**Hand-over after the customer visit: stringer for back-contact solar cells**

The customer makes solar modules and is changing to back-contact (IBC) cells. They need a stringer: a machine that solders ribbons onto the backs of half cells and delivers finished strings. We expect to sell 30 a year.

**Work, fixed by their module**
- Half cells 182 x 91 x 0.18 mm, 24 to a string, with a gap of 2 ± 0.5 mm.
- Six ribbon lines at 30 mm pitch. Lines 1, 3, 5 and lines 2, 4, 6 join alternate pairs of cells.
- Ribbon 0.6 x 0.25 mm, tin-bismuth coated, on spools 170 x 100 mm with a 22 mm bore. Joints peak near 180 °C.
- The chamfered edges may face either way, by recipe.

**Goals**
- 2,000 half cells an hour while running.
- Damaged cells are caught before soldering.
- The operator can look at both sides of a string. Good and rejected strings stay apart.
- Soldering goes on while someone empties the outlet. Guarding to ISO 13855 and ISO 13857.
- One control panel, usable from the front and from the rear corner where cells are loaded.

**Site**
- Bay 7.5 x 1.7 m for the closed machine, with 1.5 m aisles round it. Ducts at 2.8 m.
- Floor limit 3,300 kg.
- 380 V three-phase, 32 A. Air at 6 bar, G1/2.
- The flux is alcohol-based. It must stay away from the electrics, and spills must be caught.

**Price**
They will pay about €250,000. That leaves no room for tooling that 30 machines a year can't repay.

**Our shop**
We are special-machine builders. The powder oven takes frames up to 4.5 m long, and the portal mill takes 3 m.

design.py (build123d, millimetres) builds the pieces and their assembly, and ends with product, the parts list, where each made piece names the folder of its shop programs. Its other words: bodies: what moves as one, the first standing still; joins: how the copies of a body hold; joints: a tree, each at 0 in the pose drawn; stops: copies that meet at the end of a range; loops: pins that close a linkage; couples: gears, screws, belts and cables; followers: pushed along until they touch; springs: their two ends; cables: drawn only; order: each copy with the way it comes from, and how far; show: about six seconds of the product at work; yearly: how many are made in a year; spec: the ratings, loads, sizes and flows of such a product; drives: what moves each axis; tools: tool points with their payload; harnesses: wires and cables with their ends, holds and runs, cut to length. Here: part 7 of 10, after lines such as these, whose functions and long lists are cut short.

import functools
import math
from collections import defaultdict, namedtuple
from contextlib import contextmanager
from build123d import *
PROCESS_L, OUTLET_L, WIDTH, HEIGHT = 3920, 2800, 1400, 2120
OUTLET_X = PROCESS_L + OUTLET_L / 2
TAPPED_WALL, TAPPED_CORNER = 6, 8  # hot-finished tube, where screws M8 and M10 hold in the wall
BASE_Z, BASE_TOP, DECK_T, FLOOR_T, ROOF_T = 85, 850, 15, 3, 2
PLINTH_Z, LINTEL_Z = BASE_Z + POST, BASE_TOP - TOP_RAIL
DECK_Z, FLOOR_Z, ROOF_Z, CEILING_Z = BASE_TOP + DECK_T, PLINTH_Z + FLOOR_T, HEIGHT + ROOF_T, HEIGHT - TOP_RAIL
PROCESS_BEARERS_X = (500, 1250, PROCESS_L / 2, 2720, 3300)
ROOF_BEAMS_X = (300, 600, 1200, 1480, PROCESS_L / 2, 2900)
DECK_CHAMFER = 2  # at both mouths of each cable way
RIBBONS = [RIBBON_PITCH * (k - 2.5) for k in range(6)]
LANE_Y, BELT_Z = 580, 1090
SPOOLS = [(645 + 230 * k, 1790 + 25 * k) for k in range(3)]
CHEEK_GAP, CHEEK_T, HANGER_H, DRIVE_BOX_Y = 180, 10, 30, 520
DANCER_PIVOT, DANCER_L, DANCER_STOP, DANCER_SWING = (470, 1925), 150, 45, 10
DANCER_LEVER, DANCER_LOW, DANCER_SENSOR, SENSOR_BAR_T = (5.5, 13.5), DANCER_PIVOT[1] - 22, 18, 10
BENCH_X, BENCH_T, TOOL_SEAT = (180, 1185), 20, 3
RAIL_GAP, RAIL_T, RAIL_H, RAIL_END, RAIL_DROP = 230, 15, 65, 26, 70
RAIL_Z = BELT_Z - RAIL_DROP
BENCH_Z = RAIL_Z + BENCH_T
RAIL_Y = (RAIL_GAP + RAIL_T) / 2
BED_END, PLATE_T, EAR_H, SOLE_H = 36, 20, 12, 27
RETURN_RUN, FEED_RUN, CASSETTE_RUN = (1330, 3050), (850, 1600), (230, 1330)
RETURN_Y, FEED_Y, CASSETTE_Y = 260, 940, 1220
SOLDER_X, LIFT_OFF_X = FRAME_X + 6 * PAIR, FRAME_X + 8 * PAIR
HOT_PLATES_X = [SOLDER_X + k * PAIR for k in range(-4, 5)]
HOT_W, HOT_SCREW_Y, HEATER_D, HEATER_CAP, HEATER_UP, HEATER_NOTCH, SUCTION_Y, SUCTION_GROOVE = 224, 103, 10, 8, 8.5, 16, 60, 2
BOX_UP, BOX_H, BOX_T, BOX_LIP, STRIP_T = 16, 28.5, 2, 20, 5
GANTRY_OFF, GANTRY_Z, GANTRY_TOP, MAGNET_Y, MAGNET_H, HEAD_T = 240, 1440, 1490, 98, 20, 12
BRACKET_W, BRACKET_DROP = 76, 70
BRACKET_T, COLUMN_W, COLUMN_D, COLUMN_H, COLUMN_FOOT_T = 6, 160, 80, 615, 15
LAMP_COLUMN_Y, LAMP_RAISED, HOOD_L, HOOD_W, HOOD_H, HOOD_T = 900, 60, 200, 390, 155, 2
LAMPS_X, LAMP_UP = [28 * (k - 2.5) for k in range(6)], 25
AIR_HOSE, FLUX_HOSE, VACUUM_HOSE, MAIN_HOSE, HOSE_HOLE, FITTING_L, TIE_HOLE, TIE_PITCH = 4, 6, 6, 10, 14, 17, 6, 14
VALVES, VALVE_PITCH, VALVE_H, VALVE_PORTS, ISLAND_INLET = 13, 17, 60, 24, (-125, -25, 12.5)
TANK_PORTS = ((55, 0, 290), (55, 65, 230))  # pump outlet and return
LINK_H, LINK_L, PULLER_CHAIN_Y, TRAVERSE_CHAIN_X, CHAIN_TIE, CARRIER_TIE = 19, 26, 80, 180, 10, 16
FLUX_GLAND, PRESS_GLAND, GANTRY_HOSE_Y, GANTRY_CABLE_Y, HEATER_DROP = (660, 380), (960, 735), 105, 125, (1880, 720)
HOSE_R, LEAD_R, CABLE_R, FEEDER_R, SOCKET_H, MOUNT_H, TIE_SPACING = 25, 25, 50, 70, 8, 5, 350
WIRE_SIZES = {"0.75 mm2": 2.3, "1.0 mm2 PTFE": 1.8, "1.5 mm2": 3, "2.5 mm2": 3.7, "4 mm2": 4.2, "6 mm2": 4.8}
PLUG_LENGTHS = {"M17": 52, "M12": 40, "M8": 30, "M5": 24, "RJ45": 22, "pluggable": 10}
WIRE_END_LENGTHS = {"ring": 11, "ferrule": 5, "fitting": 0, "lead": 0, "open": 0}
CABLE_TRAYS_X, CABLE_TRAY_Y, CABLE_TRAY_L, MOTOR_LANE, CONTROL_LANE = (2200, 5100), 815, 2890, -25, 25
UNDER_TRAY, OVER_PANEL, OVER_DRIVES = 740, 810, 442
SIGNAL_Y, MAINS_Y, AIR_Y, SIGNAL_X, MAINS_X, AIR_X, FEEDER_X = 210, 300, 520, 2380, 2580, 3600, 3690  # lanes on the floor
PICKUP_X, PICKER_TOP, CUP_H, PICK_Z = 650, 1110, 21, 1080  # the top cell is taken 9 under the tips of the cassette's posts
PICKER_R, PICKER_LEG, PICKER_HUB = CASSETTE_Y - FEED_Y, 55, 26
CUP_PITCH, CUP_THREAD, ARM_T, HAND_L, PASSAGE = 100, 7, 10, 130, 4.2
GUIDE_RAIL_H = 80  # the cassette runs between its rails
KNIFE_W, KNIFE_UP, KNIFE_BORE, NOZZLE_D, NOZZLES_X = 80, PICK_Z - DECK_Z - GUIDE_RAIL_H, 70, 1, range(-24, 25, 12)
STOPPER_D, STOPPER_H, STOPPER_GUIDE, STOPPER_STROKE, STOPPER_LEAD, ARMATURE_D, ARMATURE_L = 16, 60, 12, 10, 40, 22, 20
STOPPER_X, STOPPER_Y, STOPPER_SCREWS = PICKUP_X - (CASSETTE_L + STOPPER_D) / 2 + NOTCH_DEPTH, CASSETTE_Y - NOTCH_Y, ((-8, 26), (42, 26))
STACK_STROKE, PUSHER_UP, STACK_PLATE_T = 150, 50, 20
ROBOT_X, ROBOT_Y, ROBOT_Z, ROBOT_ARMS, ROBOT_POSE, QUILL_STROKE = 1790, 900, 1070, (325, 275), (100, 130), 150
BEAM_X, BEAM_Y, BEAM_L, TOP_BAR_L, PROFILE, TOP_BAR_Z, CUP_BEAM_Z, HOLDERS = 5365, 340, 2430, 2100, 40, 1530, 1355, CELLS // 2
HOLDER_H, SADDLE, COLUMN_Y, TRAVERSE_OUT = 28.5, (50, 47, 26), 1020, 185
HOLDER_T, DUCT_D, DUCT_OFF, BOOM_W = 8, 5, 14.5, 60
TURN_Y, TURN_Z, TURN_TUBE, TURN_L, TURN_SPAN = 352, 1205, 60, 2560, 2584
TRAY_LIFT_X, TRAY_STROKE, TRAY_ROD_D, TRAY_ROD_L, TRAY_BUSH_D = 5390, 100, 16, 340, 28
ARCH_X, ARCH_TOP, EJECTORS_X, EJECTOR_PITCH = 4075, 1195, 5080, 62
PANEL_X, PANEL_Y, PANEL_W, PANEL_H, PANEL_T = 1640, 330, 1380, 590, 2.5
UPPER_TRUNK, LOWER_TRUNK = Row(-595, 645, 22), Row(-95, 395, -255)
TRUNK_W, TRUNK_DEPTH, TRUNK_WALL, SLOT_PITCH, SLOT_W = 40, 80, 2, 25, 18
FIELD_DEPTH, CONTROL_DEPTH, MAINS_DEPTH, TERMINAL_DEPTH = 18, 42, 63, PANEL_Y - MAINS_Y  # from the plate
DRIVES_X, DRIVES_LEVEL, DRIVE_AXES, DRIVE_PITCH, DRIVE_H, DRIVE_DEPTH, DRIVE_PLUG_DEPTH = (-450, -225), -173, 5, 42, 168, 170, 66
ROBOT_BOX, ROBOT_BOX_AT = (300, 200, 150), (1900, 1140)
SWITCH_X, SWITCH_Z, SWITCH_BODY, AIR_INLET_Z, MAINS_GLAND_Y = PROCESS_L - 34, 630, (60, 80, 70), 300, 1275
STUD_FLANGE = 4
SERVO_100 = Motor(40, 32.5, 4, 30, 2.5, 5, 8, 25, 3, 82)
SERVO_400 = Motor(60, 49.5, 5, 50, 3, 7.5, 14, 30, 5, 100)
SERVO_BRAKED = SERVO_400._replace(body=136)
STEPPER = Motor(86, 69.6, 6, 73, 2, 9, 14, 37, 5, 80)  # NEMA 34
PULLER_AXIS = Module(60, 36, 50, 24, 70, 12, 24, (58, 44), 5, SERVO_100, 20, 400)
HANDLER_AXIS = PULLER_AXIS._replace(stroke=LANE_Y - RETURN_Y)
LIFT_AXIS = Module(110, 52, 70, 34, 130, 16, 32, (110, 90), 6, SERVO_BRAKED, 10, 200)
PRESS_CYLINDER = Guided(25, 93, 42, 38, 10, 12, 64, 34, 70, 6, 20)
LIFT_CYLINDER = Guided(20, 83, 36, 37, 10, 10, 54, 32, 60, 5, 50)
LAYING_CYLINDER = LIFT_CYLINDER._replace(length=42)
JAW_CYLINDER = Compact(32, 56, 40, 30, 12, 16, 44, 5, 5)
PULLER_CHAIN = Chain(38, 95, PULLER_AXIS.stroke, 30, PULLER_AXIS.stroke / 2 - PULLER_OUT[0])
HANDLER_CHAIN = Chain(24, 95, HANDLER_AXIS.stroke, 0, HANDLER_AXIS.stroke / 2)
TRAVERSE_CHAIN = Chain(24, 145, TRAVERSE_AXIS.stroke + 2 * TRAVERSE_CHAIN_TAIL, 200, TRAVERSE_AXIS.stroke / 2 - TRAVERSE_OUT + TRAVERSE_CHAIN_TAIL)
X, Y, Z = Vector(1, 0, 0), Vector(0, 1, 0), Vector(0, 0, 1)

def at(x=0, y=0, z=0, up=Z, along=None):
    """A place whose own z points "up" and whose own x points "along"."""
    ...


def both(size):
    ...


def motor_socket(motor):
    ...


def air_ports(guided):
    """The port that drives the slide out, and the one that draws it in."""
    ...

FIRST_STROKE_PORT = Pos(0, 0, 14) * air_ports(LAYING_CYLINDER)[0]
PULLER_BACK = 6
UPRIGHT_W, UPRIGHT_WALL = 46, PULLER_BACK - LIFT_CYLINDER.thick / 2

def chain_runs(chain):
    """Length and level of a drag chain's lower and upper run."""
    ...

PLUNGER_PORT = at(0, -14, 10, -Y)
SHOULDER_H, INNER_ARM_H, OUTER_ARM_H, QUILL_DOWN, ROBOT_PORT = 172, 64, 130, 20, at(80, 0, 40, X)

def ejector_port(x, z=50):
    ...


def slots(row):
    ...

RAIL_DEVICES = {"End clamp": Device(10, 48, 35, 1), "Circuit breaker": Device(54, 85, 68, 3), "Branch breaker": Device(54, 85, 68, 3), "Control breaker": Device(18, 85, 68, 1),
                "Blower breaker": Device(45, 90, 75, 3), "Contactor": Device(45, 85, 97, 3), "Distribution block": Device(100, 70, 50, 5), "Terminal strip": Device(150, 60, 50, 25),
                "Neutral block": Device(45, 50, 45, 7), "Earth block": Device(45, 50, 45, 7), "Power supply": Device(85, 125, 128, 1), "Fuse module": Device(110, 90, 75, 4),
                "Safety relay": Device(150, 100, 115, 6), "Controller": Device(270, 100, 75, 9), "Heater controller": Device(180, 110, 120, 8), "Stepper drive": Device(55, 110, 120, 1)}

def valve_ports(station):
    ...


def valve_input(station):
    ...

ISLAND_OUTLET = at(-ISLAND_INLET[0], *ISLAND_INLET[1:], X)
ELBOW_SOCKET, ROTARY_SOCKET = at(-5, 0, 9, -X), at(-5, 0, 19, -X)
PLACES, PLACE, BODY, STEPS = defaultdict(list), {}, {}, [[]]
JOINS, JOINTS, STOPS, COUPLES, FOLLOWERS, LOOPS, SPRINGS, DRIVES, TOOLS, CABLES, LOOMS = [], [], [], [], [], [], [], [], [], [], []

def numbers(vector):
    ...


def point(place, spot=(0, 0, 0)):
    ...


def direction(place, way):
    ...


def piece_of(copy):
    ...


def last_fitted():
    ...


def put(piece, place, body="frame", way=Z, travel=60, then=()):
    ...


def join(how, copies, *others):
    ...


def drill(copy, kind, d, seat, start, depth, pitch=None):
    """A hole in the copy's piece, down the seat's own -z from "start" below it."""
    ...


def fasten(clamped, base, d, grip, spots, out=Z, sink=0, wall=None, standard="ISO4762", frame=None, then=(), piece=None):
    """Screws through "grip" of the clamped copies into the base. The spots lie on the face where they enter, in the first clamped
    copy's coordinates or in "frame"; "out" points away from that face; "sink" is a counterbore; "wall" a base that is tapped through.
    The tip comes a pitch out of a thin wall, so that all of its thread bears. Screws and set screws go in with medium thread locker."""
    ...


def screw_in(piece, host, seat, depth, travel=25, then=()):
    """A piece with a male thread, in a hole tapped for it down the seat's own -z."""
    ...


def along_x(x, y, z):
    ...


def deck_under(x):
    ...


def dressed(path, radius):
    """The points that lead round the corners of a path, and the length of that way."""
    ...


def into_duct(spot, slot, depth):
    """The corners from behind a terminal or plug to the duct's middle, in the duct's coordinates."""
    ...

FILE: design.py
class Loom:
    """One harness, told from its source toward its loads. Its places are in the machine's coordinates."""

    def __init__(self, name, radius):
        self.radius, self.stations, self.seats, self.ways, self.pins, self.drops = radius, {}, {}, [], defaultdict(list), []
        self.entry = {"name": name, "ends": {}, "holds": {}, "runs": [], "wires": [], "cables": []}
        LOOMS.append(self)

    def end(self, name, copy, by, mouth, **more):
        """A plug or lead that leaves the copy along the mouth's z. Cables are drawn in bare, and get their plugs on the machine."""
        out, kind = direction(mouth, Z), by.split()[0]
        self.entry["ends"][name] = {**({"on": copy} if copy else {}), "by": by, "at": point(mouth), "out": numbers(out), "row": numbers(direction(mouth, X)), **more,
                                    **({"keyed": "label", "fitted_in_place": True} if kind in PLUG_LENGTHS else {})}
        self.stations[name] = mouth.position + out * (PLUG_LENGTHS | WIRE_END_LENGTHS)[kind], -out, out
        return name

    def angled(self, name, copy, by, mouth, way):
        """An angled plug, whose cable leaves it this way."""
        out = direction(mouth, Z)
        self.end(name, copy, by, at(*mouth.position, out, out.cross(way)), exit=numbers(way))
        self.stations[name] = mouth.position + out * 20 + way * 10, -way, way
        return name

    def terminals(self, name, copy, side, x=0, depth=TERMINAL_DEPTH, pitch=None):
        """A row of terminals on one side of a device on a rail."""
        device = RAIL_DEVICES[piece_of(copy)]
        self.drops.append(self.end(name, copy, "ferrule", device_socket(copy, x, side, depth), pitch=pitch or round(device.width / device.ways, 1)))
        return name

    def plug(self, name, copy, by, slot, depth, side=-1):
        """A plug on a device that faces the upper duct, so many slots from the device's middle."""
        middle = PLACE[copy].position.X - PANEL_X
        self.drops.append(self.end(name, copy, by, device_socket(copy, (round(middle / SLOT_PITCH) + slot) * SLOT_PITCH - middle, side, depth)))
        return name

    def earth(self, name, host, seat, wall, then=()):
        """A stud on a bare spot of the host; its wire leaves along the seat's x."""
        return self.end(name, screw_in("Earth stud", host, seat, wall, then=then), "ring M6", seat * at(0, 0, STUD_FLANGE, X, Z))

    def fitting(self, name, copy, port=Location()):
        return self.end(name, copy, "fitting", PLACE[copy] * port * Pos(0, 0, FITTING_L))

    def behind(self, end):
        """The first corner behind a plug."""
        spot, _, out = self.stations[end]
        return spot + out * self.radius

    def hold(self, name, place, **how):
        """The bundle passes along the place's x."""
        along = direction(place, X)
        self.entry["holds"][name] = {**how, "at": point(place), "along": numbers(along)}
        self.stations[name] = place.position, along, along
        return name

    def tie(self, name, copy, seat, wall=0, holes=both(TIE_PITCH)):
        """A tie on a face of the copy, through holes that are drilled in its wall if it has none."""
        for y in holes if wall else ():
            drill(copy, "clear", TIE_HOLE, seat * Pos(0, y), 0, wall)
        self.seats[name] = seat
        return self.hold(name, seat, tie=copy)

    def mount(self, name, copy, seat, then=()):
        mount = put("Tie mount", seat, BODY[copy], direction(seat, Z), 10, then)
        join("glue", mount, copy)
        return self.tie(name, mount, seat * Pos(0, 0, MOUNT_H))

    def ties(self, name, copy, out, wall, first, last):
        """Ties at even steps along a face that looks "out"."""
        way = Vector(last) - Vector(first)
        steps = math.ceil(way.length / TIE_SPACING)
        return [self.tie(f"{name} {k + 1}", copy, at(*first, out, way.normalized()) * Pos(round(k * way.length / steps), 0), wall) for k in range(steps + 1)]

    def floor(self, name, first, last):
        return self.ties(name, "Process floor-1", Z, FLOOR_T, (*first, FLOOR_Z), (*last, FLOOR_Z))

    def bearer(self, k, y, along):
        copy = f"Deck bearer-{k}"
        return self.tie(f"bearer {k} at {y}", copy, at(PLACE[copy].position.X, y, LINTEL_Z, -Z, along), 4)

    def panel(self, name, x, z, along):
        return self.tie(name, "Mounting plate-1", at(x, PANEL_Y, z, -Y, along), PANEL_T)

    def panel_edge(self, x):
        return self.tie("panel edge", "Mounting plate-1", at(x, PANEL_Y + 55, FLOOR_Z + PANEL_H, Z, Y), PANEL_T)

    def tray(self, lane, *xs, along=X):
        return [self.tie(f"tray {x}", f"Cable tray-{1 + (2 * x > sum(CABLE_TRAYS_X))}", at(x, CABLE_TRAY_Y + lane, LINTEL_Z - 1.5, -Z, along)) for x in xs]

    def off_tray(self, x):
        """A branch dips under the tray's edge."""
        spot, along, _ = self.stations[f"tray {x}"]
        return f"tray {x}", (x + 140 * along.X, spot.Y, UNDER_TRAY)

    def gland(self, name, piece, host, seat, wall, then=()):
        return self.hold(name, seat * at(0, 0, 15, X, Z), by=screw_in(piece, host, seat, wall, 80, then))

    def deck(self, name, piece, x, y, level=UNDER_TRAY, then=()):
        """Up from a level and through a gland in the deck."""
        return (x, y, level), self.gland(name, piece, deck_under(x), at(x, y, DECK_Z), DECK_T, then)

    def chain(self, chain, copy, carrier, wall):
        """Lays the bundle through a drag chain, from "fixed end" to "moving end"."""
        start = self.hold("fixed end", PLACE[copy] * Pos(-CHAIN_TIE, 0, LINK_H / 2), tie=copy)
        end = self.tie("moving end", carrier, PLACE[copy] * at(chain.out - chain.ahead - CARRIER_TIE, 0, chain.height + 1, -Z, -X), wall)
        length = sum(run for run, _ in chain_runs(chain)) + math.pi * (chain.height - LINK_H + 4) / 2 + chain.ahead + CARRIER_TIE + CHAIN_TIE
        self.entry["runs"].append({"via": [start, round(length), end], "chain": True, "in": copy})

    def lead(self, start, *way, radius=None, **cover):
        """Runs through ends, holds and corners in turn."""
        corners = []
        for station in way:
            if isinstance(station, str):
                self.entry["runs"].append({"via": [start, station], **cover})
                self.ways.append((self.entry["runs"][-1]["via"], corners, radius or self.radius))
                start, corners = station, []
            else:
                corners.append(Vector(station))

    def pin(self, end, net):
        """The next free way of a plug or block; wires of one net share a breaker's pole."""
        taken = self.pins[end]
        if net in taken and "breaker" in self.entry["ends"][end]["on"]:
            return str(taken.index(net) + 1)
        taken.append(net)
        return str(len(taken))

    def cable(self, kind, d, start, end, nets=(), amps=0.1):
        cores = [[net if net == "PE" else f"{end} {net}", self.pin(start, net), self.pin(end, net), MAINS_COLOURS.get(net, colour), amps if net in LOADED_CORES else 0.1]
                 for net, colour in zip(nets, CORE_COLOURS)]
        self.entry["cables"].append({"kind": kind, "d": d, "from": start, "to": end, **({"cores": cores} if cores else {})})

    def wires(self, size, start, end, nets, amps=0.1, colour="black"):
        self.entry["wires"] += [[net, f"{start}.{self.pin(start, net)}", f"{end}.{self.pin(end, net)}", f"{size} {MAINS_COLOURS.get(net.split()[-1], colour)}", amps] for net in nets]

    def lines(self):
        """Each wire, cable and hose: its two ends and its diameter."""
        return [(cable["from"], cable["to"], cable["d"]) for cable in self.entry["cables"]] + [
            (a.split(".")[0], b.split(".")[0], WIRE_SIZES[size.rpartition(" ")[0]]) for _, a, b, size, _ in self.entry["wires"]]

    def duct(self, copy, row, depth, outlets=()):
        """Leads each terminal's wires through the nearest slot and along the duct; gives the breakouts where wires go on, the first (0) or the last (-1)."""
        place, forks = PLACE[copy], defaultdict(list)
        spots = {end: Vector(point(place.inverse(), self.stations[end][0])) for end in self.drops}
        for end, spot in spots.items():
            slot = min(slots(row), key=lambda x: abs(x - spot.X))
            others = [b if a == end else a for a, b, _ in self.lines() if end in (a, b)]
            toward = sum(math.copysign(1, spots[other].X - spot.X) if other in spots else 1 for other in others)
            forks[slot + int(math.copysign(SLOT_PITCH, toward))].append((end, *(point(place, corner) for corner in into_duct(spot, slot, depth))))
        if len(spots) == 2:
            there, back = sum(forks.values(), [])
            return self.lead(*there, *back[::-1], dressed=True)
        for outer, inner in ((0, 1), (-1, -2)):
            xs = sorted(forks)
            if outer not in outlets and len(forks[xs[outer]]) == 1:
                forks[xs[inner]] += forks.pop(xs[outer])
        names = [self.hold(f"duct {PANEL_X + x}", place * Pos(x, 0, depth)) for x in sorted(forks)]
        jacketed = {cable[side] for cable in self.entry["cables"] for side in ("from", "to")}
        self.lead(*names, dressed=True, **{"in": copy})
        for name, x in zip(names, sorted(forks)):
            for way in forks[x]:
                self.lead(*way, name, radius=SLOT_PITCH, dressed=way[0] not in jacketed)
        return [names[k] for k in outlets]

    def beyond(self, station, came_from):
        """The station, and all that the runs lead to on its far side."""
        onward = {via[k] for via in (run["via"] for run in self.entry["runs"]) for k in (0, -1) if via[-1 - k] == station} - {came_from}
        return {station}.union(*(self.beyond(other, station) for other in onward))

    def sizes(self, via):
        """The diameters of the wires, cables and hoses in a run."""
        far = self.beyond(via[-1], via[0])
        return [d for a, b, d in self.lines() if (a in far) != (b in far)]

    def across(self, via):
        sizes = self.sizes(via)
        return math.hypot(*sizes) * (1.2 if len(sizes) > 1 else 1)

    def cut(self):
        """Seats the bundles on their ties, cuts each run to the length of its way, and ties the long bundles."""
        self.entry.setdefault("after", last_fitted())
        for name, seat in self.seats.items():
            self.hold(name, seat * Pos(0, 0, round(max(self.across(run["via"]) for run in self.entry["runs"] if name in run["via"]) / 2 + 1)), **self.entry["holds"][name])
        for via, corners, radius in self.ways:
            (first, _, leaving), (last, arriving, _) = (self.stations[name] for name in via)
            path = [first, *corners, last]
            if leaving.get_angle(path[1] - first) > 15 and not via[0].startswith("duct"):
                path.insert(1, first + leaving * radius)
            if arriving.get_angle(last - path[-2]) > 15 and not via[1].startswith("duct"):
                path.insert(-1, last - arriving * radius)
            points, length = dressed(path, radius)
            via[1:1] = [math.ceil(1.005 * length + 1), *points]
        for run in self.entry["runs"]:
            if len(self.sizes(run["via"])) > 3 and run["via"][1] > 200 and "in" not in run:
                run.setdefault("cover", "ties")
        if "moving end" in self.stations:
            self.entry["holds"]["moving end"]["along"] = self.entry["holds"]["fixed end"]["along"]  # both point toward the chain's bend


AIR_LINE, VACUUM_LINE = ("PU hose 4x2.5", AIR_HOSE), ("PU hose 6x4", VACUUM_HOSE)
PHASES, ONE_PHASE, DIRECT = ("L1", "L2", "L3"), ("L", "N", "PE"), ("+24V", "0V")
LOADED_CORES = ("U", "V", "W", "L", "N", *PHASES, *DIRECT)
CORE_COLOURS = ("brown", "white", "blue", "black", "grey", "pink", "violet", "orange")
MAINS_COLOURS = {"L": "brown", "L1": "brown", "L2": "black", "L3": "grey", "N": "blue", "PE": "green-yellow"}
SENSOR_CABLE, SENSOR_CORES = ("3x0.34 chain cable", 5), ("+24V", "signal", "0V")
THIN_LEAD = ("3x0.14 cable", 3)
CONTROL_CABLE, CONTROL_CORES = ("4x0.5 cable", 5.7), (*SENSOR_CORES, "command")
LINK_CORES = ("+24V", "node supply", "0V", "IO-Link")
REED_CABLE, REED_CORES = ("4x0.14 chain cable", 3.9), ("+24V", "drawn in", "0V", "driven out")
SAFETY_CABLE, TWO_CHANNELS = ("4x0.34 cable", 5.1), ("channel 1", "return 1", "channel 2", "return 2")
BUS_CABLE, FEEDER_CABLE, FEEDER_AMPS = ("Cat6 cable", 5.8), ("5x6 cable", 14.8), 23


def deck_hole(d, x, y, *levels):
    """An open way through the deck, with no sharp edge; gives the corners under and over it."""
    drill(deck_under(x), "clear", d, at(x, y, DECK_Z), 0, DECK_T)
    for mouth in (at(x, y, DECK_Z), at(x, y, BASE_TOP, -Z)):
        drill(deck_under(x), "countersink", d + 2 * DECK_CHAMFER, mouth, 0, DECK_CHAMFER)
    return [(x, y, z) for z in levels]


def fit_cable_trays():
    for x, bearers in zip(CABLE_TRAYS_X, (("Deck bearer-2", "Deck bearer-3", "Deck bearer-5"), ("Process top tie-1", "Deck bearer-7", "Deck bearer-8"))):
        tray = put("Cable tray", at(x, CABLE_TRAY_Y, LINTEL_Z), way=-Z)
        for bearer in bearers:
            fasten(tray, bearer, 5, 1.5, [(PLACE[bearer].position.X - x, 0, -1.5)], -Z, wall=4 if piece_of(bearer) == "Deck bearer" else TAPPED_WALL, standard="ISO7380")


def air_lines(name, station, cylinders, from_behind=(), first_stroke=None):
    """Two hoses and the cable of its reed switches to each cylinder, from the valves that begin at this station; they gather at "valves"."""
    loom, valves = Loom(name, HOSE_R), []
    for k, (label, (body, guided)) in enumerate(cylinders.items(), station):
        for way, valve, port in zip(("out", "in"), valve_ports(k), air_ports(guided)):
            valves.append(loom.fitting(f"valve {k} {way}", "Valve island-1", valve))
            loom.cable(*AIR_LINE, valves[-1], loom.fitting(f"{label} {way}", body, port))
        valves.append(loom.end(f"input {k}", "Valve island-1", "M5 4", PLACE["Valve island-1"] * valve_input(k)))
        groove, rear = 5 - guided.thick / 2, -guided.length - guided.stroke
        socket = at(-guided.width / 4, groove, rear, -Z) if label in from_behind else at(-guided.width / 2, -groove, rear / 2, -X)
        loom.cable(*REED_CABLE, valves[-1], loom.end(f"{label} switches", body, "M5 4", PLACE[body] * socket), REED_CORES)
    if first_stroke:
        valves.append(loom.fitting("first stroke valve", "Valve island-1", first_stroke))
        loom.cable(*AIR_LINE, valves[-1], loom.fitting("lift first stroke", cylinders["lift"][0], FIRST_STROKE_PORT))
    loom.hold("valves", at(*(sum(map(loom.behind, valves), Vector()) / len(valves) + Y * 60), Z, Y))
    for valve in valves:
        loom.lead(valve, "valves")
    return loom


def pipe_presses():
    cylinders = {label: (f"Press cylinder body-{k}", PRESS_CYLINDER) for k, label in enumerate(("odd clamp", "even clamp", "cutter"), 1)}
    loom = air_lines("Clamp and cutter air", 1, cylinders)
    eye = at(PRESS_GLAND[0] + 15, LANE_Y + RAIL_GAP / 2, BENCH_Z)
    drill("Ribbon bench-1", "clear", 20, eye, 0, BENCH_T)
    bench = loom.hold("bench", eye * at(0, 0, 5, X, Z))
    loom.lead("valves", (1400, 560, 560), *loom.deck("deck", "Large gland", *PRESS_GLAND, 680), (*PRESS_GLAND, DECK_Z + 55), point(eye, (0, 0, -45)), bench, cover="ties")
    for port in (f"{label} {way}" for label in cylinders for way in ("out", "switches", "in")):
        loom.lead(bench, loom.behind(port) + Y * 45, port)
    loom.cut()


def pipe_puller(label, k, station):
    loom = air_lines(f"{label} puller air", station, {"lift": (f"Laying cylinder body-{k}", LAYING_CYLINDER), "jaw": (f"Jaw cylinder body-{k}", JAW_CYLINDER)}, ["lift"],
                     valve_ports(VALVES - 3)[k - 1])
    upright = f"Puller upright-{k}"
    near, level = functools.partial(point, PLACE[upright]), PULLER_CHAIN.height - LINK_H / 2 - PULLER_AXIS.top
    loom.chain(PULLER_CHAIN, f"Puller chain-{k}", f"Chain carrier-{k}", BOX_T)
    loom.lead("valves", *deck_hole(50, *point(PLACE[f"Puller chain-{k}"], (-50, 0))[:2], 680, DECK_Z + LINK_H / 2), "fixed end", cover="ties")
    loom.lead("moving end", near((88, PULLER_CHAIN_Y, level)), near((88, PULLER_BACK, 45)), "lift out")
    loom.lead("moving end", near((96, PULLER_CHAIN_Y, level)), near((96, PULLER_BACK + 6, 55)), "lift first stroke")
    loom.lead("moving end", near((68, PULLER_CHAIN_Y, level)), near((68, 19, level)), near((21, 19, level)), "lift switches")
    side = loom.mount("cylinder", f"Laying cylinder body-{k}", PLACE[upright] * at(LAYING_CYLINDER.width / 2, PULLER_BACK, 120, X, Z) * Rot(Z=30))
    loom.lead("moving end", near((85, PULLER_CHAIN_Y, level)), near((72, 40, 60)), side, near((85, -12, 145)), near((85, PULLER_BACK, 168.5)), "lift in")
    if k == 1:  # both jaws' hoses loop on the side away from the blade, clear of the frame that is being set
        drill(upright, "clear", TIE_HOLE, PLACE[upright] * at(UPRIGHT_W / 2 - 8, UPRIGHT_WALL, 72, Y), 0, 12)
        tie = loom.tie("upright", upright, PLACE[upright] * at(UPRIGHT_W / 2, UPRIGHT_WALL - 7, 72, X, Z))
        loom.lead("moving end", near((75, PULLER_CHAIN_Y, level)), near((75, -19, 32)), near((28, -19, 32)), tie)
    else:
        loom.lead("moving end", near((80, PULLER_CHAIN_Y, level)), near((80, -7, 50)), loom.tie("upright", upright, PLACE[upright] * at(0, UPRIGHT_WALL, 55, Y, -X), 12))
    for port, reach in (("jaw out", 95), ("jaw switches", 115), ("jaw in", 85)):
        _, y, z = point(PLACE[upright].inverse(), loom.behind(port))
        loop = [(30, -19, 120), (reach + 25, -19, 160), (reach + 15, y, z)] if k == 1 else [(-60, -8, 55), (-reach, -8, 90), (-reach - 15, -8, 170), (10 - reach, y - 10, z)]
        loom.lead("upright", *map(near, loop), port, radius=45)
    loom.cut()

def pipe_handler(name, k, station, along, under_deck):
    """Air for the lift and current for the magnets."""
    loom = air_lines(name, station, {"lift": (f"Lift cylinder body-{k}", LIFT_CYLINDER)})
    gantry, bracket = f"Handler gantry-{k}", f"Handler bracket-{k}"
    by_gantry, by_bracket = (functools.partial(point, PLACE[copy]) for copy in (gantry, bracket))
    under, deck = loom.deck("deck", "Hose gland", PLACE[gantry].position.X - 32, GANTRY_HOSE_Y, OVER_PANEL)
    (rear, front), clear = (loom.bearer(k + 1, y, along) for y in (560, 148)), along * 45 - Z * 8
    loom.lead("valves", rear, loom.behind(rear) + clear, under_deck, under, deck)
    plug = loom.end("outputs", "Controller-1", "pluggable 3.81 4", upper_socket("Controller-1", 115 * along.X))
    loom.lead(plug, (*tuple(loom.behind(plug))[:2], UNDER_TRAY), front, loom.behind(front) + clear, under, deck)
    loom.chain(HANDLER_CHAIN, f"Handler chain-{k}", bracket, BRACKET_T)
    leg = [loom.tie(f"leg {z}", gantry, PLACE[gantry] * at(-PLATE_T / 2, GANTRY_HOSE_Y, z, -X, Z), PLATE_T) for z in (170, 340, 510)]
    ledge, top = GANTRY_Z + HANDLER_AXIS.width / 2 - DECK_Z, GANTRY_TOP - DECK_Z
    module = [loom.mount(f"module {y}", f"Handler module base-{k}", PLACE[gantry] * at(32, y, ledge, Z, Y)) for y in (220, 420)]
    loom.lead(deck, *leg, by_gantry((-18, GANTRY_HOSE_Y, top + 30)), by_gantry((32, GANTRY_HOSE_Y + 30, top + 30)), *module, by_gantry((40, 490, top)), by_gantry((-5, 490, top + 30)), "fixed end")
    level = GANTRY_TOP + HANDLER_CHAIN.height - LINK_H / 2 - GANTRY_Z
    side = loom.tie("bracket", bracket, PLACE[bracket] * at(-100, 22, BRACKET_T / 2 - BRACKET_DROP, Z, Y), BRACKET_T)
    loom.lead("moving end", by_bracket((-250, 50, level)), by_bracket((-130, 50, level)), by_bracket((-100, -20, 20)), by_bracket((-100, -20, 9 - BRACKET_DROP)), side)
    for port in ("lift out", "lift switches", "lift in"):
        loom.lead(side, by_bracket((-100, 90, 9 - BRACKET_DROP)), port)
    for n, swing in ((2 * k - 1, 130), (2 * k, 10)):
        magnet = loom.end(f"magnet {n}", f"Frame magnet-{n}", "lead", PLACE[f"Frame magnet-{n}"] * at(0, 10, 5, Y))
        loom.lead(side, by_bracket((-100, 75, 9 - BRACKET_DROP)), by_bracket((-150, swing, -190)), magnet)
        loom.cable("2x0.25 chain cable", 4.1, plug, magnet, ("+24V", "0V"), 0.13)
    loom.cut()


def pipe_flux():
    loom = Loom("Flux", CABLE_R)
    under, deck = loom.deck("deck", "Hose gland", *FLUX_GLAND)
    for k, (tank, chamber) in enumerate((("pump", "spray bar"), ("return", "drain"))):
        loom.lead(loom.fitting(tank, "Flux tank-1", Pos(*TANK_PORTS[k])), under, deck, loom.fitting(chamber, f"Flux fitting-{k + 1}"))
        loom.cable("PE hose 6x4", FLUX_HOSE, tank, chamber)
    loom.cut()


def device_socket(copy, x, side=1, depth=32):
    """A socket on top (1) of a drive or a device on a rail, on its front (0), or under it (-1)."""
    if not side:
        return PLACE[copy] * Pos(x, -15, RAIL_DEVICES[piece_of(copy)].depth + 7.5)
    height = RAIL_DEVICES[piece_of(copy)].height if piece_of(copy) in RAIL_DEVICES else DRIVE_H
    return PLACE[copy] * at(x, side * height / 2, depth, side * Y)


def upper_socket(copy, x):
    """Its plug stands edgewise, so that many fit side by side."""
    return device_socket(copy, x) * Rot(Z=-90)


def motor_cable(loom, name, source, socket):
    """One hybrid cable carries a motor's power, brake and digital feedback, whose twisted pair has a screen of its own; gives the end at its drive."""
    case = next(entry["by"][0] for entry in DRIVES if entry["joint"] == name)
    motor = {"Small servo case": SERVO_100, "Servo case": SERVO_400, "Geared servo case": SERVO_400, "Braked servo case": SERVO_BRAKED, "Stepper case": STEPPER}[piece_of(case)]
    start, end = loom.end(f"{name} drive", source, "pluggable 5.08 8", socket), loom.end(name, case, "M17 8", PLACE[case] * motor_socket(motor))
    nets = ("U", "V", "W", "PE", "feedback+", "feedback-", *(("brake+", "brake-") if motor is SERVO_BRAKED else ()))
    loom.cable("8x0.5 screened hybrid servo chain cable with separately screened feedback pair", 8.1, start, end, nets, 1.1 if motor is SERVO_100 else 2.8)
    return start


def wire_servos():
    loom, riser_x, lane = Loom("Motor cables", CABLE_R), 985, CABLE_TRAY_Y + MOTOR_LANE
    ties = [loom.panel(f"drive {k}", x, OVER_DRIVES, -X) for k, x in ((1, riser_x + 55), (2, 1260))]
    riser = loom.panel("riser", riser_x, 640, Z)
    loom.lead(*ties[::-1], (riser_x, PANEL_Y - 17, OVER_DRIVES), riser)
    for k, axes in enumerate((("front puller", "rear puller", "frame placer", "frame remover", "picker"), ("lamp head", "soldering belt", "string traverse", "string lift", "outlet belt"))):
        for axis, name in enumerate(axes, 1):
            socket = upper_socket(f"Servo drive-{k + 1}", DRIVE_PITCH * (axis - 3))
            loom.lead(motor_cable(loom, name, f"Servo drive-{k + 1}", socket), (*point(socket)[:2], OVER_DRIVES), ties[k])
    over = (riser_x, PANEL_Y - 30, OVER_PANEL)
    loom.lead(riser, over, (1090, 660, UNDER_TRAY), (1130, lane, UNDER_TRAY), *loom.tray(MOTOR_LANE, 1300, 1900, 2400, 3000, 3600, 3800, 4100, 4500, 4800, 5200, 5500, 5800, 6300))
    stepper = motor_cable(loom, "turning beam", "Stepper drive-1", upper_socket("Stepper drive-1", 0))
    loom.lead(stepper, (*tuple(loom.behind(stepper))[:2], OVER_PANEL), (2200, 660, UNDER_TRAY), (2240, lane, UNDER_TRAY), "tray 2400")
    for name, way, level in (("front puller", [riser], 800), ("rear puller", [riser, over], 790), ("string traverse", loom.off_tray(5200), UNDER_TRAY)):
        x, y, z = loom.behind(name)
        loom.lead(*way, *deck_hole(60, x, y, level, z), name)
    x, y, z = loom.behind("picker")
    loom.lead(riser, over, (880, 660, UNDER_TRAY), *deck_hole(40, x + 140, y - 30, UNDER_TRAY, z), (x, y, z), "picker")
    bearers = [loom.bearer(k, GANTRY_CABLE_Y, X) for k in (2, 3, 4)]
    loom.lead(riser, (riser_x, PANEL_Y - 30, 760), (riser_x + 20, GANTRY_CABLE_Y, 776), *bearers)
    for name, bearer in zip(("frame placer", "frame remover"), bearers[::2]):
        x, y, _ = loom.behind(name)
        loom.lead(bearer, *loom.deck(f"{name} gland", "Cable gland", x + 85, GANTRY_CABLE_Y, 776), (x, y, RAIL_Z + 20), name)
    for name, x in (("soldering belt", 3600), ("outlet belt", 6300)):
        bend = loom.behind(name)
        loom.lead(*loom.off_tray(x), *loom.deck(f"{name} gland", "Cable gland", bend.X, bend.Y + 2 * CABLE_R), bend + Y * 2 * CABLE_R, bend, name)
    bend = loom.behind("lamp head")
    loom.lead(*loom.off_tray(2400), *loom.deck("lamp head gland", "Cable gland", bend.X + 80, 1000), (bend.X + 80, 1000, bend.Z), bend, "lamp head")
    bend = loom.behind("turning beam")
    down = bend + Vector(-50, 88)
    loom.lead(*loom.off_tray(3800), *loom.deck("turning beam gland", "Cable gland", bend.X + 90, 420), (down.X, down.Y, BELT_Z), down, bend, "turning beam")
    wire_string_lift(loom)
    loom.cut()


def ejector_line(loom, name, x):
    """From a socket of the ejector bank down through the deck."""
    port = loom.fitting(name, "Ejector bank-1", ejector_port(x))
    x, y, z = loom.behind(port)
    return port, *deck_hole(HOSE_HOLE, x, y, z, UNDER_TRAY)


def wire_string_lift(loom):
    """The lift's cable and the cups' hose share the traverse chain; its carrier goes on when they are tied."""
    loom.entry["after"] = last_fitted()
    column, carrier = "Lift column-2", put("Traverse chain carrier", at(BEAM_X, COLUMN_Y, DECK_Z), "string traverse", X)
    fasten(carrier, column, 5, BOX_T, [(COLUMN_W / 2 + BOX_T, y, TRAVERSE_CHAIN.height - 25) for y in both(30)], X, wall=5, standard="ISO7380")
    loom.chain(TRAVERSE_CHAIN, "Traverse chain-1", carrier, BOX_T)
    loom.entry["holds"]["moving end"]["after"] = last_fitted()
    x, y, _ = point(PLACE["Traverse chain-1"], (-70, 0))
    loom.lead(*loom.off_tray(5200), *deck_hole(80, x, y, UNDER_TRAY, DECK_Z + LINK_H / 2), "fixed end")
    bend = loom.behind("moving end") + Vector(0, 12, -5)
    loom.lead("moving end", bend, bend + Vector(80, 0, 60), loom.behind("string lift") + X * 100, "string lift")
    ejector, *down = ejector_line(loom, "ejector", -EJECTOR_PITCH)
    loom.lead(ejector, *down, (down[-1][0], CABLE_TRAY_Y + MOTOR_LANE, UNDER_TRAY), "tray 5200")
    wall, level, back = BEAM_X + COLUMN_W / 2, TOP_BAR_Z - LIFT_AXIS.stroke / 2, BEAM_Y + PROFILE / 2
    rise = loom.ties("column side", column, X, 5, (wall, COLUMN_Y + 18, level - 320), (wall, COLUMN_Y + 18, level - 80))
    side = loom.tie("column", column, at(wall, COLUMN_Y - 20, level, X, -Y), 5)
    drill("Boom-1", "clear", TIE_HOLE, at(BEAM_X + BOOM_W / 2 - 8, back + 260, TOP_BAR_Z + PROFILE / 2), 0, PROFILE)
    boom = loom.tie("boom", "Boom-1", at(BEAM_X + BOOM_W / 2, back + 260, TOP_BAR_Z, X, -Y))
    bar = [loom.tie(f"top bar {dx}", "Top bar-1", at(BEAM_X - dx, back, TOP_BAR_Z, Y, -X)) for dx in (220, 560, 900)]
    cups = loom.fitting("cups", "Vacuum elbow-1", ELBOW_SOCKET)
    loom.lead("moving end", bend - Y * 20, (wall + 40, bend.Y - 20, bend.Z + 25), (wall + 4, COLUMN_Y + 18, bend.Z + 65), *rise, (wall + 4, COLUMN_Y + 18, level), side,
              (wall + 12, COLUMN_Y - 150, level), (wall + 20, back + 380, TOP_BAR_Z), boom,
              (BEAM_X + 45, back + 130, TOP_BAR_Z - 45), (BEAM_X - 45, back + 60, TOP_BAR_Z - 45), *bar, (loom.behind(cups).X, back + 4, TOP_BAR_Z), cups, radius=HOSE_R)
    loom.cable(*VACUUM_LINE, ejector, cups)


def pipe_turning_beam():
    loom, outside = Loom("Turning beam vacuum", HOSE_R), OUTLET_X + TURN_SPAN / 2 + PLATE_T
    (ejectors, *down), beam = ejector_line(loom, "ejectors", EJECTOR_PITCH), loom.fitting("beam", "Rotary elbow body-1", ROTARY_SOCKET)
    across = [loom.bearer(7, y, Y) for y in (470, 660)]
    loom.lead(ejectors, *down, *across, loom.behind(across[-1]) + Vector(0, 40, -50),
              (loom.behind(across[-1]).X, CABLE_TRAY_Y + CONTROL_LANE, UNDER_TRAY), *loom.tray(CONTROL_LANE, 5500, 5900, 6400))
    loom.lead(*loom.off_tray(6400), *deck_hole(HOSE_HOLE, outside - 15, 240, UNDER_TRAY, DECK_Z + 35), (outside + 8, 215, DECK_Z + 90),
              loom.tie("bracket", "Turning bearing bracket-1", at(outside, 150, BELT_Z, X, Z), PLATE_T), (outside + 9, 150, TURN_Z), beam)
    loom.cable(*VACUUM_LINE, ejectors, beam)
    loom.cut()


def robot_socket(x, z=60):
    return PLACE["Robot controller-1"] * at(x, -ROBOT_BOX[1] / 2, z, -Y)


def wire_robot():
    """The robot's cable leaves its base downward, through the pedestal."""
    loom = Loom("Robot cable", FEEDER_R)
    ends = loom.end("controller", "Robot controller-1", "pluggable 3.81 16", robot_socket(ROBOT_X - ROBOT_BOX_AT[0], 100)), loom.end("robot", "Robot base-1", "lead", at(ROBOT_X, ROBOT_Y, ROBOT_Z, -Z))
    loom.lead(ends[0], *deck_hole(30, ROBOT_X, ROBOT_Y, loom.behind(ends[0]).Z), ends[1])
    drill("Robot seat-1", "clear", 30, at(ROBOT_X, ROBOT_Y, ROBOT_Z), 0, COLUMN_FOOT_T)
    loom.cable("16x0.5 screened robot cable", 11, *ends)
    loom.cut()


def wire_spools():
    """The drive box under the roof runs each spool after its dancer."""
    def socket(y, down):
        return at(ROOF_BEAMS_X[3] - 60, y, CEILING_Z - 45 - down, -X, Z)

    def hanger(loom, k, y):
        return loom.tie(f"hanger {k}", f"Rack hanger-{k}", at(ROOF_BEAMS_X[k], y, CEILING_Z - HANGER_H, -Z, -X), HANGER_H)

    level = CEILING_Z - HANGER_H - 14
    for label, side, first in (("Front", -1, 1), ("Rear", 1, 4)):
        loom = Loom(f"{label} spool motors", CABLE_R)
        tie = hanger(loom, 2, LANE_Y + side * 34)
        for k in range(len(SPOOLS)):
            name = f"spool {first + k}"
            loom.lead(motor_cable(loom, name, "Stepper drive box-1", socket(DRIVE_BOX_Y + side * 55, 50 * k)), tie, (*tuple(loom.behind(name))[:2], level - 4 * k), name)
        loom.cut()
    loom = Loom("Dancer sensors", LEAD_R)
    fan = Vector(DANCER_PIVOT[0] + 70, LANE_Y, DANCER_LOW - 50)
    loom.lead(hanger(loom, 2, LANE_Y), hanger(loom, 1, LANE_Y), (fan.X, fan.Y, level), loom.hold("fan", at(*fan, X, -Z)), cover="spiral")
    for k in range(1, len(RIBBONS) + 1):
        start, end = loom.end(f"input {k}", "Stepper drive box-1", "pluggable 3.81 4", socket(DRIVE_BOX_Y, 22 * (k - 1))), sensor_plug(loom, f"dancer {k}", k + 1)
        loom.lead(start, "hanger 2")
        loom.lead("fan", fan - Z * 66, loom.behind(end) - Z * 10, end)
        loom.cable(*SENSOR_CABLE, start, end, SENSOR_CORES)
    loom.cut()


def sensor_plug(loom, name, k):
    return loom.end(name, f"Distance sensor-{k}", "M12 4", PLACE[f"Distance sensor-{k}"] * Pos(0, 0, 31))


def up_lamp_column(loom, side):
    """Through the deck and up inside the column, to a tie under its rim."""
    seat = PLACE["Lift column-1"] * at(side * (COLUMN_W / 2 - 5), 0, COLUMN_H - 15, -side * X, Z)
    deck_hole(30, SOLDER_X, LAMP_COLUMN_Y)
    return *[(SOLDER_X + side * 6, LAMP_COLUMN_Y, z) for z in (UNDER_TRAY - 15, DECK_Z + 80)], loom.tie("column", "Lift column-1", seat, 5)


def lamp_loop(loom, moving):
    """The corners of a bow from the column to the lamp head, which takes the head's whole stroke."""
    return [(*tuple(loom.behind(name))[:2], DECK_Z + COLUMN_H + 170) for name in ("column", moving)]


def wire_controls():
    """24 V from the controller's output groups: cassette stopper, stack and tray lifts, flux pump, valves, ejectors and sensors."""
    loom, lane = Loom("Control cables", LEAD_R), CABLE_TRAY_Y + CONTROL_LANE
    edge = loom.panel_edge(PLACE["Controller-1"].position.X)
    loom.lead(edge, (1620, 660, UNDER_TRAY), (1660, lane, UNDER_TRAY), *loom.tray(CONTROL_LANE, 1800, 2300, 2900, 3400, 3700, 4300, 4900, 5100))
    loom.lead(edge, (1580, 660, UNDER_TRAY), (1540, lane, UNDER_TRAY), *loom.tray(CONTROL_LANE, 1400, 900, along=-X))
    loom.lead(*loom.off_tray(900), loom.end("stack lift", "Stack lift body-1", "M12 4", PLACE["Stack lift body-1"] * at(0, -21, -STACK_STROKE - 100, -Y)))
    stopper = loom.end("stopper", "Stopper body-1", "M12 4", PLACE["Stopper body-1"] * at(STOPPER_LEAD, up=-Z))
    loom.lead(*loom.off_tray(900), *deck_hole(25, STOPPER_X + STOPPER_LEAD, STOPPER_Y, UNDER_TRAY), stopper)
    loom.lead(*loom.off_tray(900), loom.end("flux pump", "Flux tank-1", "M12 4", PLACE["Flux tank-1"] * along_x(90, 0, 260)))
    loom.lead(edge, loom.behind(edge) + Y * 110, (1440, 520, UNDER_TRAY), loom.end("valve island", "Valve island-1", "M12 4", PLACE["Valve island-1"] * along_x(125, 25, 14)))
    pyrometer = loom.end("pyrometer", "Pyrometer-1", "lead", PLACE["Pyrometer-1"] * Pos(0, 0, 35))
    loom.lead(*loom.off_tray(2300), *up_lamp_column(loom, -1))
    eye, post = loom.end("string sensor", "String sensor-1", "M12 4", PLACE["String sensor-1"] * Pos(0, 0, 4)), LANE_Y + RAIL_GAP / 2 + RAIL_T + 3
    loom.lead(*loom.off_tray(3700), *loom.deck("arch gland", "Lead gland", ARCH_X, post + 8), loom.tie("arch", "Sensor arch-1", at(ARCH_X, post, ARCH_TOP - 30, Y, Z)),
              (ARCH_X, post + 8, loom.behind(eye).Z), eye)
    ejectors = loom.end("ejectors", "Ejector bank-1", "M12 4", PLACE["Ejector bank-1"] * ejector_port(0, 110))
    x, y, z = loom.behind(ejectors)
    loom.lead(*loom.off_tray(4900), (x, 700, UNDER_TRAY - 30), *deck_hole(25, x, y + 15, UNDER_TRAY - 15, z), ejectors)
    tray = loom.end("tray lift", "Tray lift body-1", "M12 4", PLACE["Tray lift body-1"] * along_x(21, 0, -TRAY_STROKE - 100))
    loom.lead(*loom.off_tray(5100), loom.behind(tray) + Y * 150, tray, radius=CABLE_R)
    level = loom.angled("stack sensor", "Stack sensor-1", "M8 3", PLACE["Stack sensor-1"] * Pos(0, 0, 4), -X)
    loads = {"flux pump": 0.5, stopper: 0.35, "stack lift": 1.7, "valve island": 0.8, pyrometer: 0.1, eye: 0.1, ejectors: 0.3, tray: 1.7, level: 0.1}
    for k, (name, amps) in enumerate(loads.items()):
        plug = loom.end(f"{name} plug", "Controller-1", "pluggable 3.81 4", upper_socket("Controller-1", 14 * k - 51))
        loom.lead(plug, (*tuple(loom.behind(plug))[:2], OVER_PANEL - 35), edge)
        if name in (pyrometer, eye, level):
            loom.cable(*(THIN_LEAD if name == level else SENSOR_CABLE), plug, name, SENSOR_CORES)
        else:
            loom.cable(*CONTROL_CABLE, plug, name, LINK_CORES if name in ("valve island", ejectors) else CONTROL_CORES, amps)
    loom.lead("column", *lamp_loop(loom, pyrometer), pyrometer, radius=110)
    pipe_loader(loom)
    loom.lead("stem", point(PLACE["Air knife-1"], (-24, 20, KNIFE_UP - 35)), loom.behind(level) - X * 35, level)
    loom.cut()


def pipe_loader(loom):
    """With the control cables go the hoses to the air knife, to the cups of picker and robot, and to the unloader's ejectors."""
    loads = [loom.fitting("air knife", "Air fitting-1"), loom.fitting("picker", "Picker cylinder body-1", PLUNGER_PORT), loom.fitting("robot", "Robot base-1", ROBOT_PORT)]
    ports = [loom.fitting(f"valve {k}", "Valve island-1", valve_ports(k)[1]) for k in range(VALVES - 2, VALVES + 1)]
    for port, load in zip(ports, loads):
        loom.cable(*AIR_LINE, port, load)
    onward, (supply, *down) = loom.fitting("onward", "Valve island-1", ISLAND_OUTLET), ejector_line(loom, "ejector supply", 0)
    loom.cable(*VACUUM_LINE, onward, supply)
    for port, (tie, x) in zip((*ports, onward), (("tray 1400", 1560), ("tray 1400", 1570), ("tray 1800", 1660), ("tray 1800", 1640))):
        loom.lead(port, loom.behind(port) + Y * 40, (x, CABLE_TRAY_Y + CONTROL_LANE, UNDER_TRAY - 40), tie)
    loom.lead(*loom.off_tray(4900), (EJECTORS_X + 15, 700, UNDER_TRAY - 40), (EJECTORS_X, down[0][1], UNDER_TRAY - 30), down[0], supply)
    x, y, z = loom.behind("robot")
    loom.lead("tray 1800", (x - 50, CABLE_TRAY_Y + CONTROL_LANE, UNDER_TRAY - 20), *deck_hole(HOSE_HOLE, x, y, UNDER_TRAY - 20, z), "robot")
    by_arm, upright = functools.partial(point, PLACE["Picker arm-1"]), at(PICKUP_X - PICKER_LEG - BRACKET_T / 2, FEED_Y, PICKER_TOP - 70, -X, Z)
    ties = [loom.tie(f"arm {v}", "Picker arm-1", PLACE["Picker arm-1"] * at(12, v, ARM_T, Z, Y)) for v in (60, 170)]
    loom.lead(*loom.off_tray(900), *deck_hole(HOSE_HOLE, PICKUP_X - 80, FEED_Y - 70, UNDER_TRAY, DECK_Z + 40), loom.tie("stand", "Picker stand-1", upright, BRACKET_T),
              by_arm((-61, 0, 50)), by_arm((-40, -80, 70)), by_arm((12, -60, 20)), *ties, "picker")
    outside, tail, level = CASSETTE_Y + RAIL_Y + RAIL_T / 2 + AIR_HOSE, CASSETTE_RUN[0] - 80, DECK_Z + GUIDE_RAIL_H - 10
    rail = loom.tie("cassette rail", "Cassette rail-2", at(CASSETTE_RUN[0] - 16, outside - AIR_HOSE, level + 5, Y), RAIL_T, [7])
    stem = loom.tie("stem", "Air knife-1", PLACE["Air knife-1"] * at(-18, 0, 62, -X, Z))
    loom.lead(*loom.off_tray(900), (PROCESS_BEARERS_X[0] + 90, 980, UNDER_TRAY + 30), loom.bearer(1, 980, -X), *deck_hole(HOSE_HOLE, tail, outside - 70, UNDER_TRAY - 15, level), (tail, outside, level + 5), rail,
              (CASSETTE_RUN[0] + 110, outside + 6, level), (PICKUP_X - 70, outside + 3, level), (PICKUP_X - 45, outside, level + 25), stem, loom.behind("air knife") - Z * 50, "air knife")


def wire_drum_motors():
    """Each drum motor's own lead runs to the controller."""
    for k, (label, side, socket, tie) in enumerate((("Return", 1, 88, 88), ("Cassette", -1, -66, -66), ("Feed", 1, 75, 62)), 1):
        loom, axle = Loom(f"{label} belt lead", LEAD_R), f"Drum motor axle-{k}"
        plug = loom.end("output", "Controller-1", "pluggable 3.81 4", upper_socket("Controller-1", socket))
        drum = loom.end("drum motor", axle, "lead", PLACE[axle] * at(z=side * (RAIL_GAP / 2 + RAIL_T - 0.5), up=side * Z))
        start, (x, y, z) = PLACE["Controller-1"].position.X + tie, loom.behind(drum)
        way = [(*tuple(loom.behind(plug))[:2], OVER_PANEL - 35), loom.panel_edge(start), loom.behind("panel edge") + Y * 40, (start, 660, UNDER_TRAY - 10)]
        if x > PANEL_X + PANEL_W / 2:
            way += [(start, CABLE_TRAY_Y, UNDER_TRAY - 10), *loom.tray(0, 2100, 2500, 2900), loom.off_tray(2900)[1]]
        if z < RAIL_Z:
            way += [(PROCESS_BEARERS_X[1], 890, UNDER_TRAY - 10), loom.bearer(2, 980, Y)]
        rise = loom.deck("deck", "Lead gland", x, y) if z > RAIL_Z else deck_hole(HOSE_HOLE, x, y, UNDER_TRAY - 10)
        loom.lead(plug, *way, *rise, (x, y, z), drum)
        loom.cable(*CONTROL_CABLE, plug, drum, CONTROL_CORES, 1.7)
        loom.cut()


def wire_frame_sensor():
    loom = Loom("Frame sensor", LEAD_R)
    plug, sensor = loom.end("input", "Controller-1", "pluggable 3.81 4", upper_socket("Controller-1", -90)), sensor_plug(loom, "frame sensor", 1)
    bend = loom.behind(sensor)
    loom.lead(plug, *loom.deck("deck", "Lead gland", bend.X + 75, bend.Y, 770), (bend.X, bend.Y, RAIL_Z), bend, sensor)
    loom.cable(*SENSOR_CABLE, plug, sensor, SENSOR_CORES)
    loom.cut()


def heater_zone(loom, k, by, label="zone", depth=32):
    """A plug of one of the sixteen zones, led to the panel's edge."""
    plug = loom.end(f"{label} {k + 1}", f"Heater controller-{k // 8 + 1}", by, device_socket(f"Heater controller-{k // 8 + 1}", 22 * (k % 8 - 3.5), depth=depth) * Rot(Z=-90))
    loom.lead(plug, (*tuple(loom.behind(plug))[:2], OVER_PANEL - 38), "panel edge")
    return plug


def wire_heaters():
    """The cartridges' leads run along the rear rail, on stainless ties round its lower edge."""
    loom, (x, y) = Loom("Hot plates", LEAD_R), HEATER_DROP
    edge, level = loom.panel_edge(2120), RAIL_Z + 1  # the ties pass under the belt's lower strand
    ties = [loom.tie(f"rail {k}", "Rear soldering rail-1", at(plate_x - 80, LANE_Y + RAIL_GAP / 2 + RAIL_T, level, Y), RAIL_T, [-4.5]) for k, plate_x in enumerate(HOT_PLATES_X[1:], 2)]
    rise = deck_hole(40, x, y, UNDER_TRAY, level)
    loom.lead(edge, *rise, *ties)
    for k, way in enumerate(((edge, rise[0], (x, y, DECK_Z + 60)), *zip(ties)), 1):
        heater = loom.end(f"heater {k}", f"Cartridge heater-{k}", "lead", PLACE[f"Cartridge heater-{k}"] * at(z=-HEATER_CAP, up=-Z))
        loom.lead(*way, loom.behind(heater) + Y * 12, heater)
        zone = k + len(LAMPS_X)
        loom.cable("3x0.5 silicone cable", 5, heater_zone(loom, zone, "pluggable 5.08 3"), heater, ONE_PHASE, 1.8)
        loom.cable("2x0.22 screened type K thermocouple cable", 2.8, heater_zone(loom, zone, "pluggable 3.81 2", "sensor", 60), heater, ("thermocouple+", "thermocouple-"))
    loom.cut()


def wire_lamps():
    """Each lamp has its zone: the phases go to the front holder and the neutrals to the rear one. The first zone's plug also earths the head, and the seventh runs its fan."""
    loom, hood = Loom("Lamps", LEAD_R), PLACE["Lamp hood-1"]
    loom.lead(loom.panel_edge(1800), (1800, 640, 745), loom.bearer(3, 660, X), (2400, 660, UNDER_TRAY - 15), *up_lamp_column(loom, 1), cover="braid")
    seat = hood * Pos(78, 110, HOOD_H)
    entry = loom.hold("hood", seat * at(0, 0, 15, X, -Z), by=screw_in("Cable gland", "Lamp hood-1", seat, HOOD_T))
    loom.lead(entry, loom.hold("fork", seat * at(0, 0, -25, X, -Z)))
    for k, name in enumerate(("front", "rear"), 1):
        loom.lead("fork", point(seat, (0, 0, -55)), loom.end(name, f"Lamp holder-{k}", "lead", PLACE[f"Lamp holder-{k}"] * Pos(0, 17, 16)), cover="white sleeve")  # glass fibre
    zones = [heater_zone(loom, k, f"pluggable 5.08 {2 if k else 3}") for k in range(len(LAMPS_X))]
    for k, zone in enumerate(zones, 1):
        for holder, net in (("front", "L"), ("rear", "N")):
            loom.wires("1.0 mm2 PTFE", zone, holder, [f"lamp {k} {net}"], 4.4)
    earth = loom.earth("head stud", "Lamp bracket-1", hood * Pos(0, 110, HOOD_H + BRACKET_T), BRACKET_T)
    loom.wires("1.0 mm2 PTFE", zones[0], earth, ["PE"])
    breakout = loom.hold("earth breakout", seat * at(0, 0, 70, X, -Z))
    loom.lead("column", *lamp_loop(loom, entry), breakout, radius=100, cover="braid")
    loom.lead(breakout, entry)
    loom.lead(breakout, earth)
    fan = loom.end("fan", "Lamp head fan-1", "ferrule", PLACE["Lamp head fan-1"] * at(50, 40, 28, Y), pitch=5)
    loom.wires("1.0 mm2 PTFE", heater_zone(loom, len(LAMPS_X), "pluggable 5.08 3"), fan, ["fan L", "fan N", "PE"])
    loom.lead(breakout, fan, cover="white sleeve")
    loom.cut()


UPPER_DUCT, LOWER_DUCT = ("Upper wiring duct-1", UPPER_TRUNK), ("Lower wiring duct-1", LOWER_TRUNK)
STRIP_WAYS = {"feed": -56, "blower": -24, "robot": -3, "spool drives": 15, "roof fan": 39, "lamp fan": 57}  # the middle of each group on the terminal strip


def phases(name):
    return [f"{name} {phase}" for phase in PHASES]


def strip_ways(loom, name, side):
    return loom.terminals(f"{name} terminals", "Terminal strip-1", side, STRIP_WAYS[name], pitch=7.5 if name == "feed" else None)


def wire_mains_supply():
    """The works' cable comes in under the rear rail and up through the floor, to the isolator's upper terminals."""
    loom, level = Loom("Mains supply", FEEDER_R), 40
    ends = (loom.end("works", None, "open", at(FEEDER_X, WIDTH, level, -Y)),
            loom.end("isolator", "Main isolator-1", "ferrule", PLACE["Main isolator-1"] * at(0, SWITCH_BODY[1] / 2, 35, Y), pitch=11))
    top = loom.behind("isolator") + Z * 10
    loom.lead(ends[0], (FEEDER_X, MAINS_GLAND_Y, level), loom.gland("floor", "Large gland", "Process floor-1", at(FEEDER_X, MAINS_GLAND_Y, FLOOR_Z), FLOOR_T), (FEEDER_X, MAINS_GLAND_Y, top.Z), top, ends[1])
    loom.cable(*FEEDER_CABLE, *ends, (*PHASES, "N", "PE"), FEEDER_AMPS)
    loom.cut()


def wire_power_rail():
    """Under the rail: from the main breaker to one contactor, from the other to the distribution block, and on to the branches."""
    fused, safe, branches = looms = [Loom(name, LEAD_R) for name in ("Contactor feed", "Distribution feed", "Branch feeds")]
    main = fused.terminals("main breaker", "Circuit breaker-1", -1)
    fused.wires("6 mm2", main, fused.terminals("contactor", "Contactor-2", -1), phases("fused"), FEEDER_AMPS)
    fused.wires("6 mm2", main, fused.terminals("control breaker", "Control breaker-1", -1), ["fused L1"], 3)
    safe.wires("6 mm2", safe.terminals("contactor", "Contactor-1", -1), safe.terminals("block", "Distribution block-1", -1, 38, pitch=7.5), phases("safe"), FEEDER_AMPS)
    for k, (breaker, amps) in enumerate((("Branch breaker-1", 9), ("Branch breaker-2", 11), ("Branch breaker-3", 5.5), ("Blower breaker-1", 1.2))):
        ways = branches.terminals(f"block way {k + 1}", "Distribution block-1", -1, 18 * k - 39, pitch=6)
        branches.wires("6 mm2", ways, branches.terminals(f"branch {k + 1}", breaker, -1), phases("safe"), amps)
    for loom in looms:
        loom.duct(*LOWER_DUCT, TERMINAL_DEPTH)
        loom.cut()
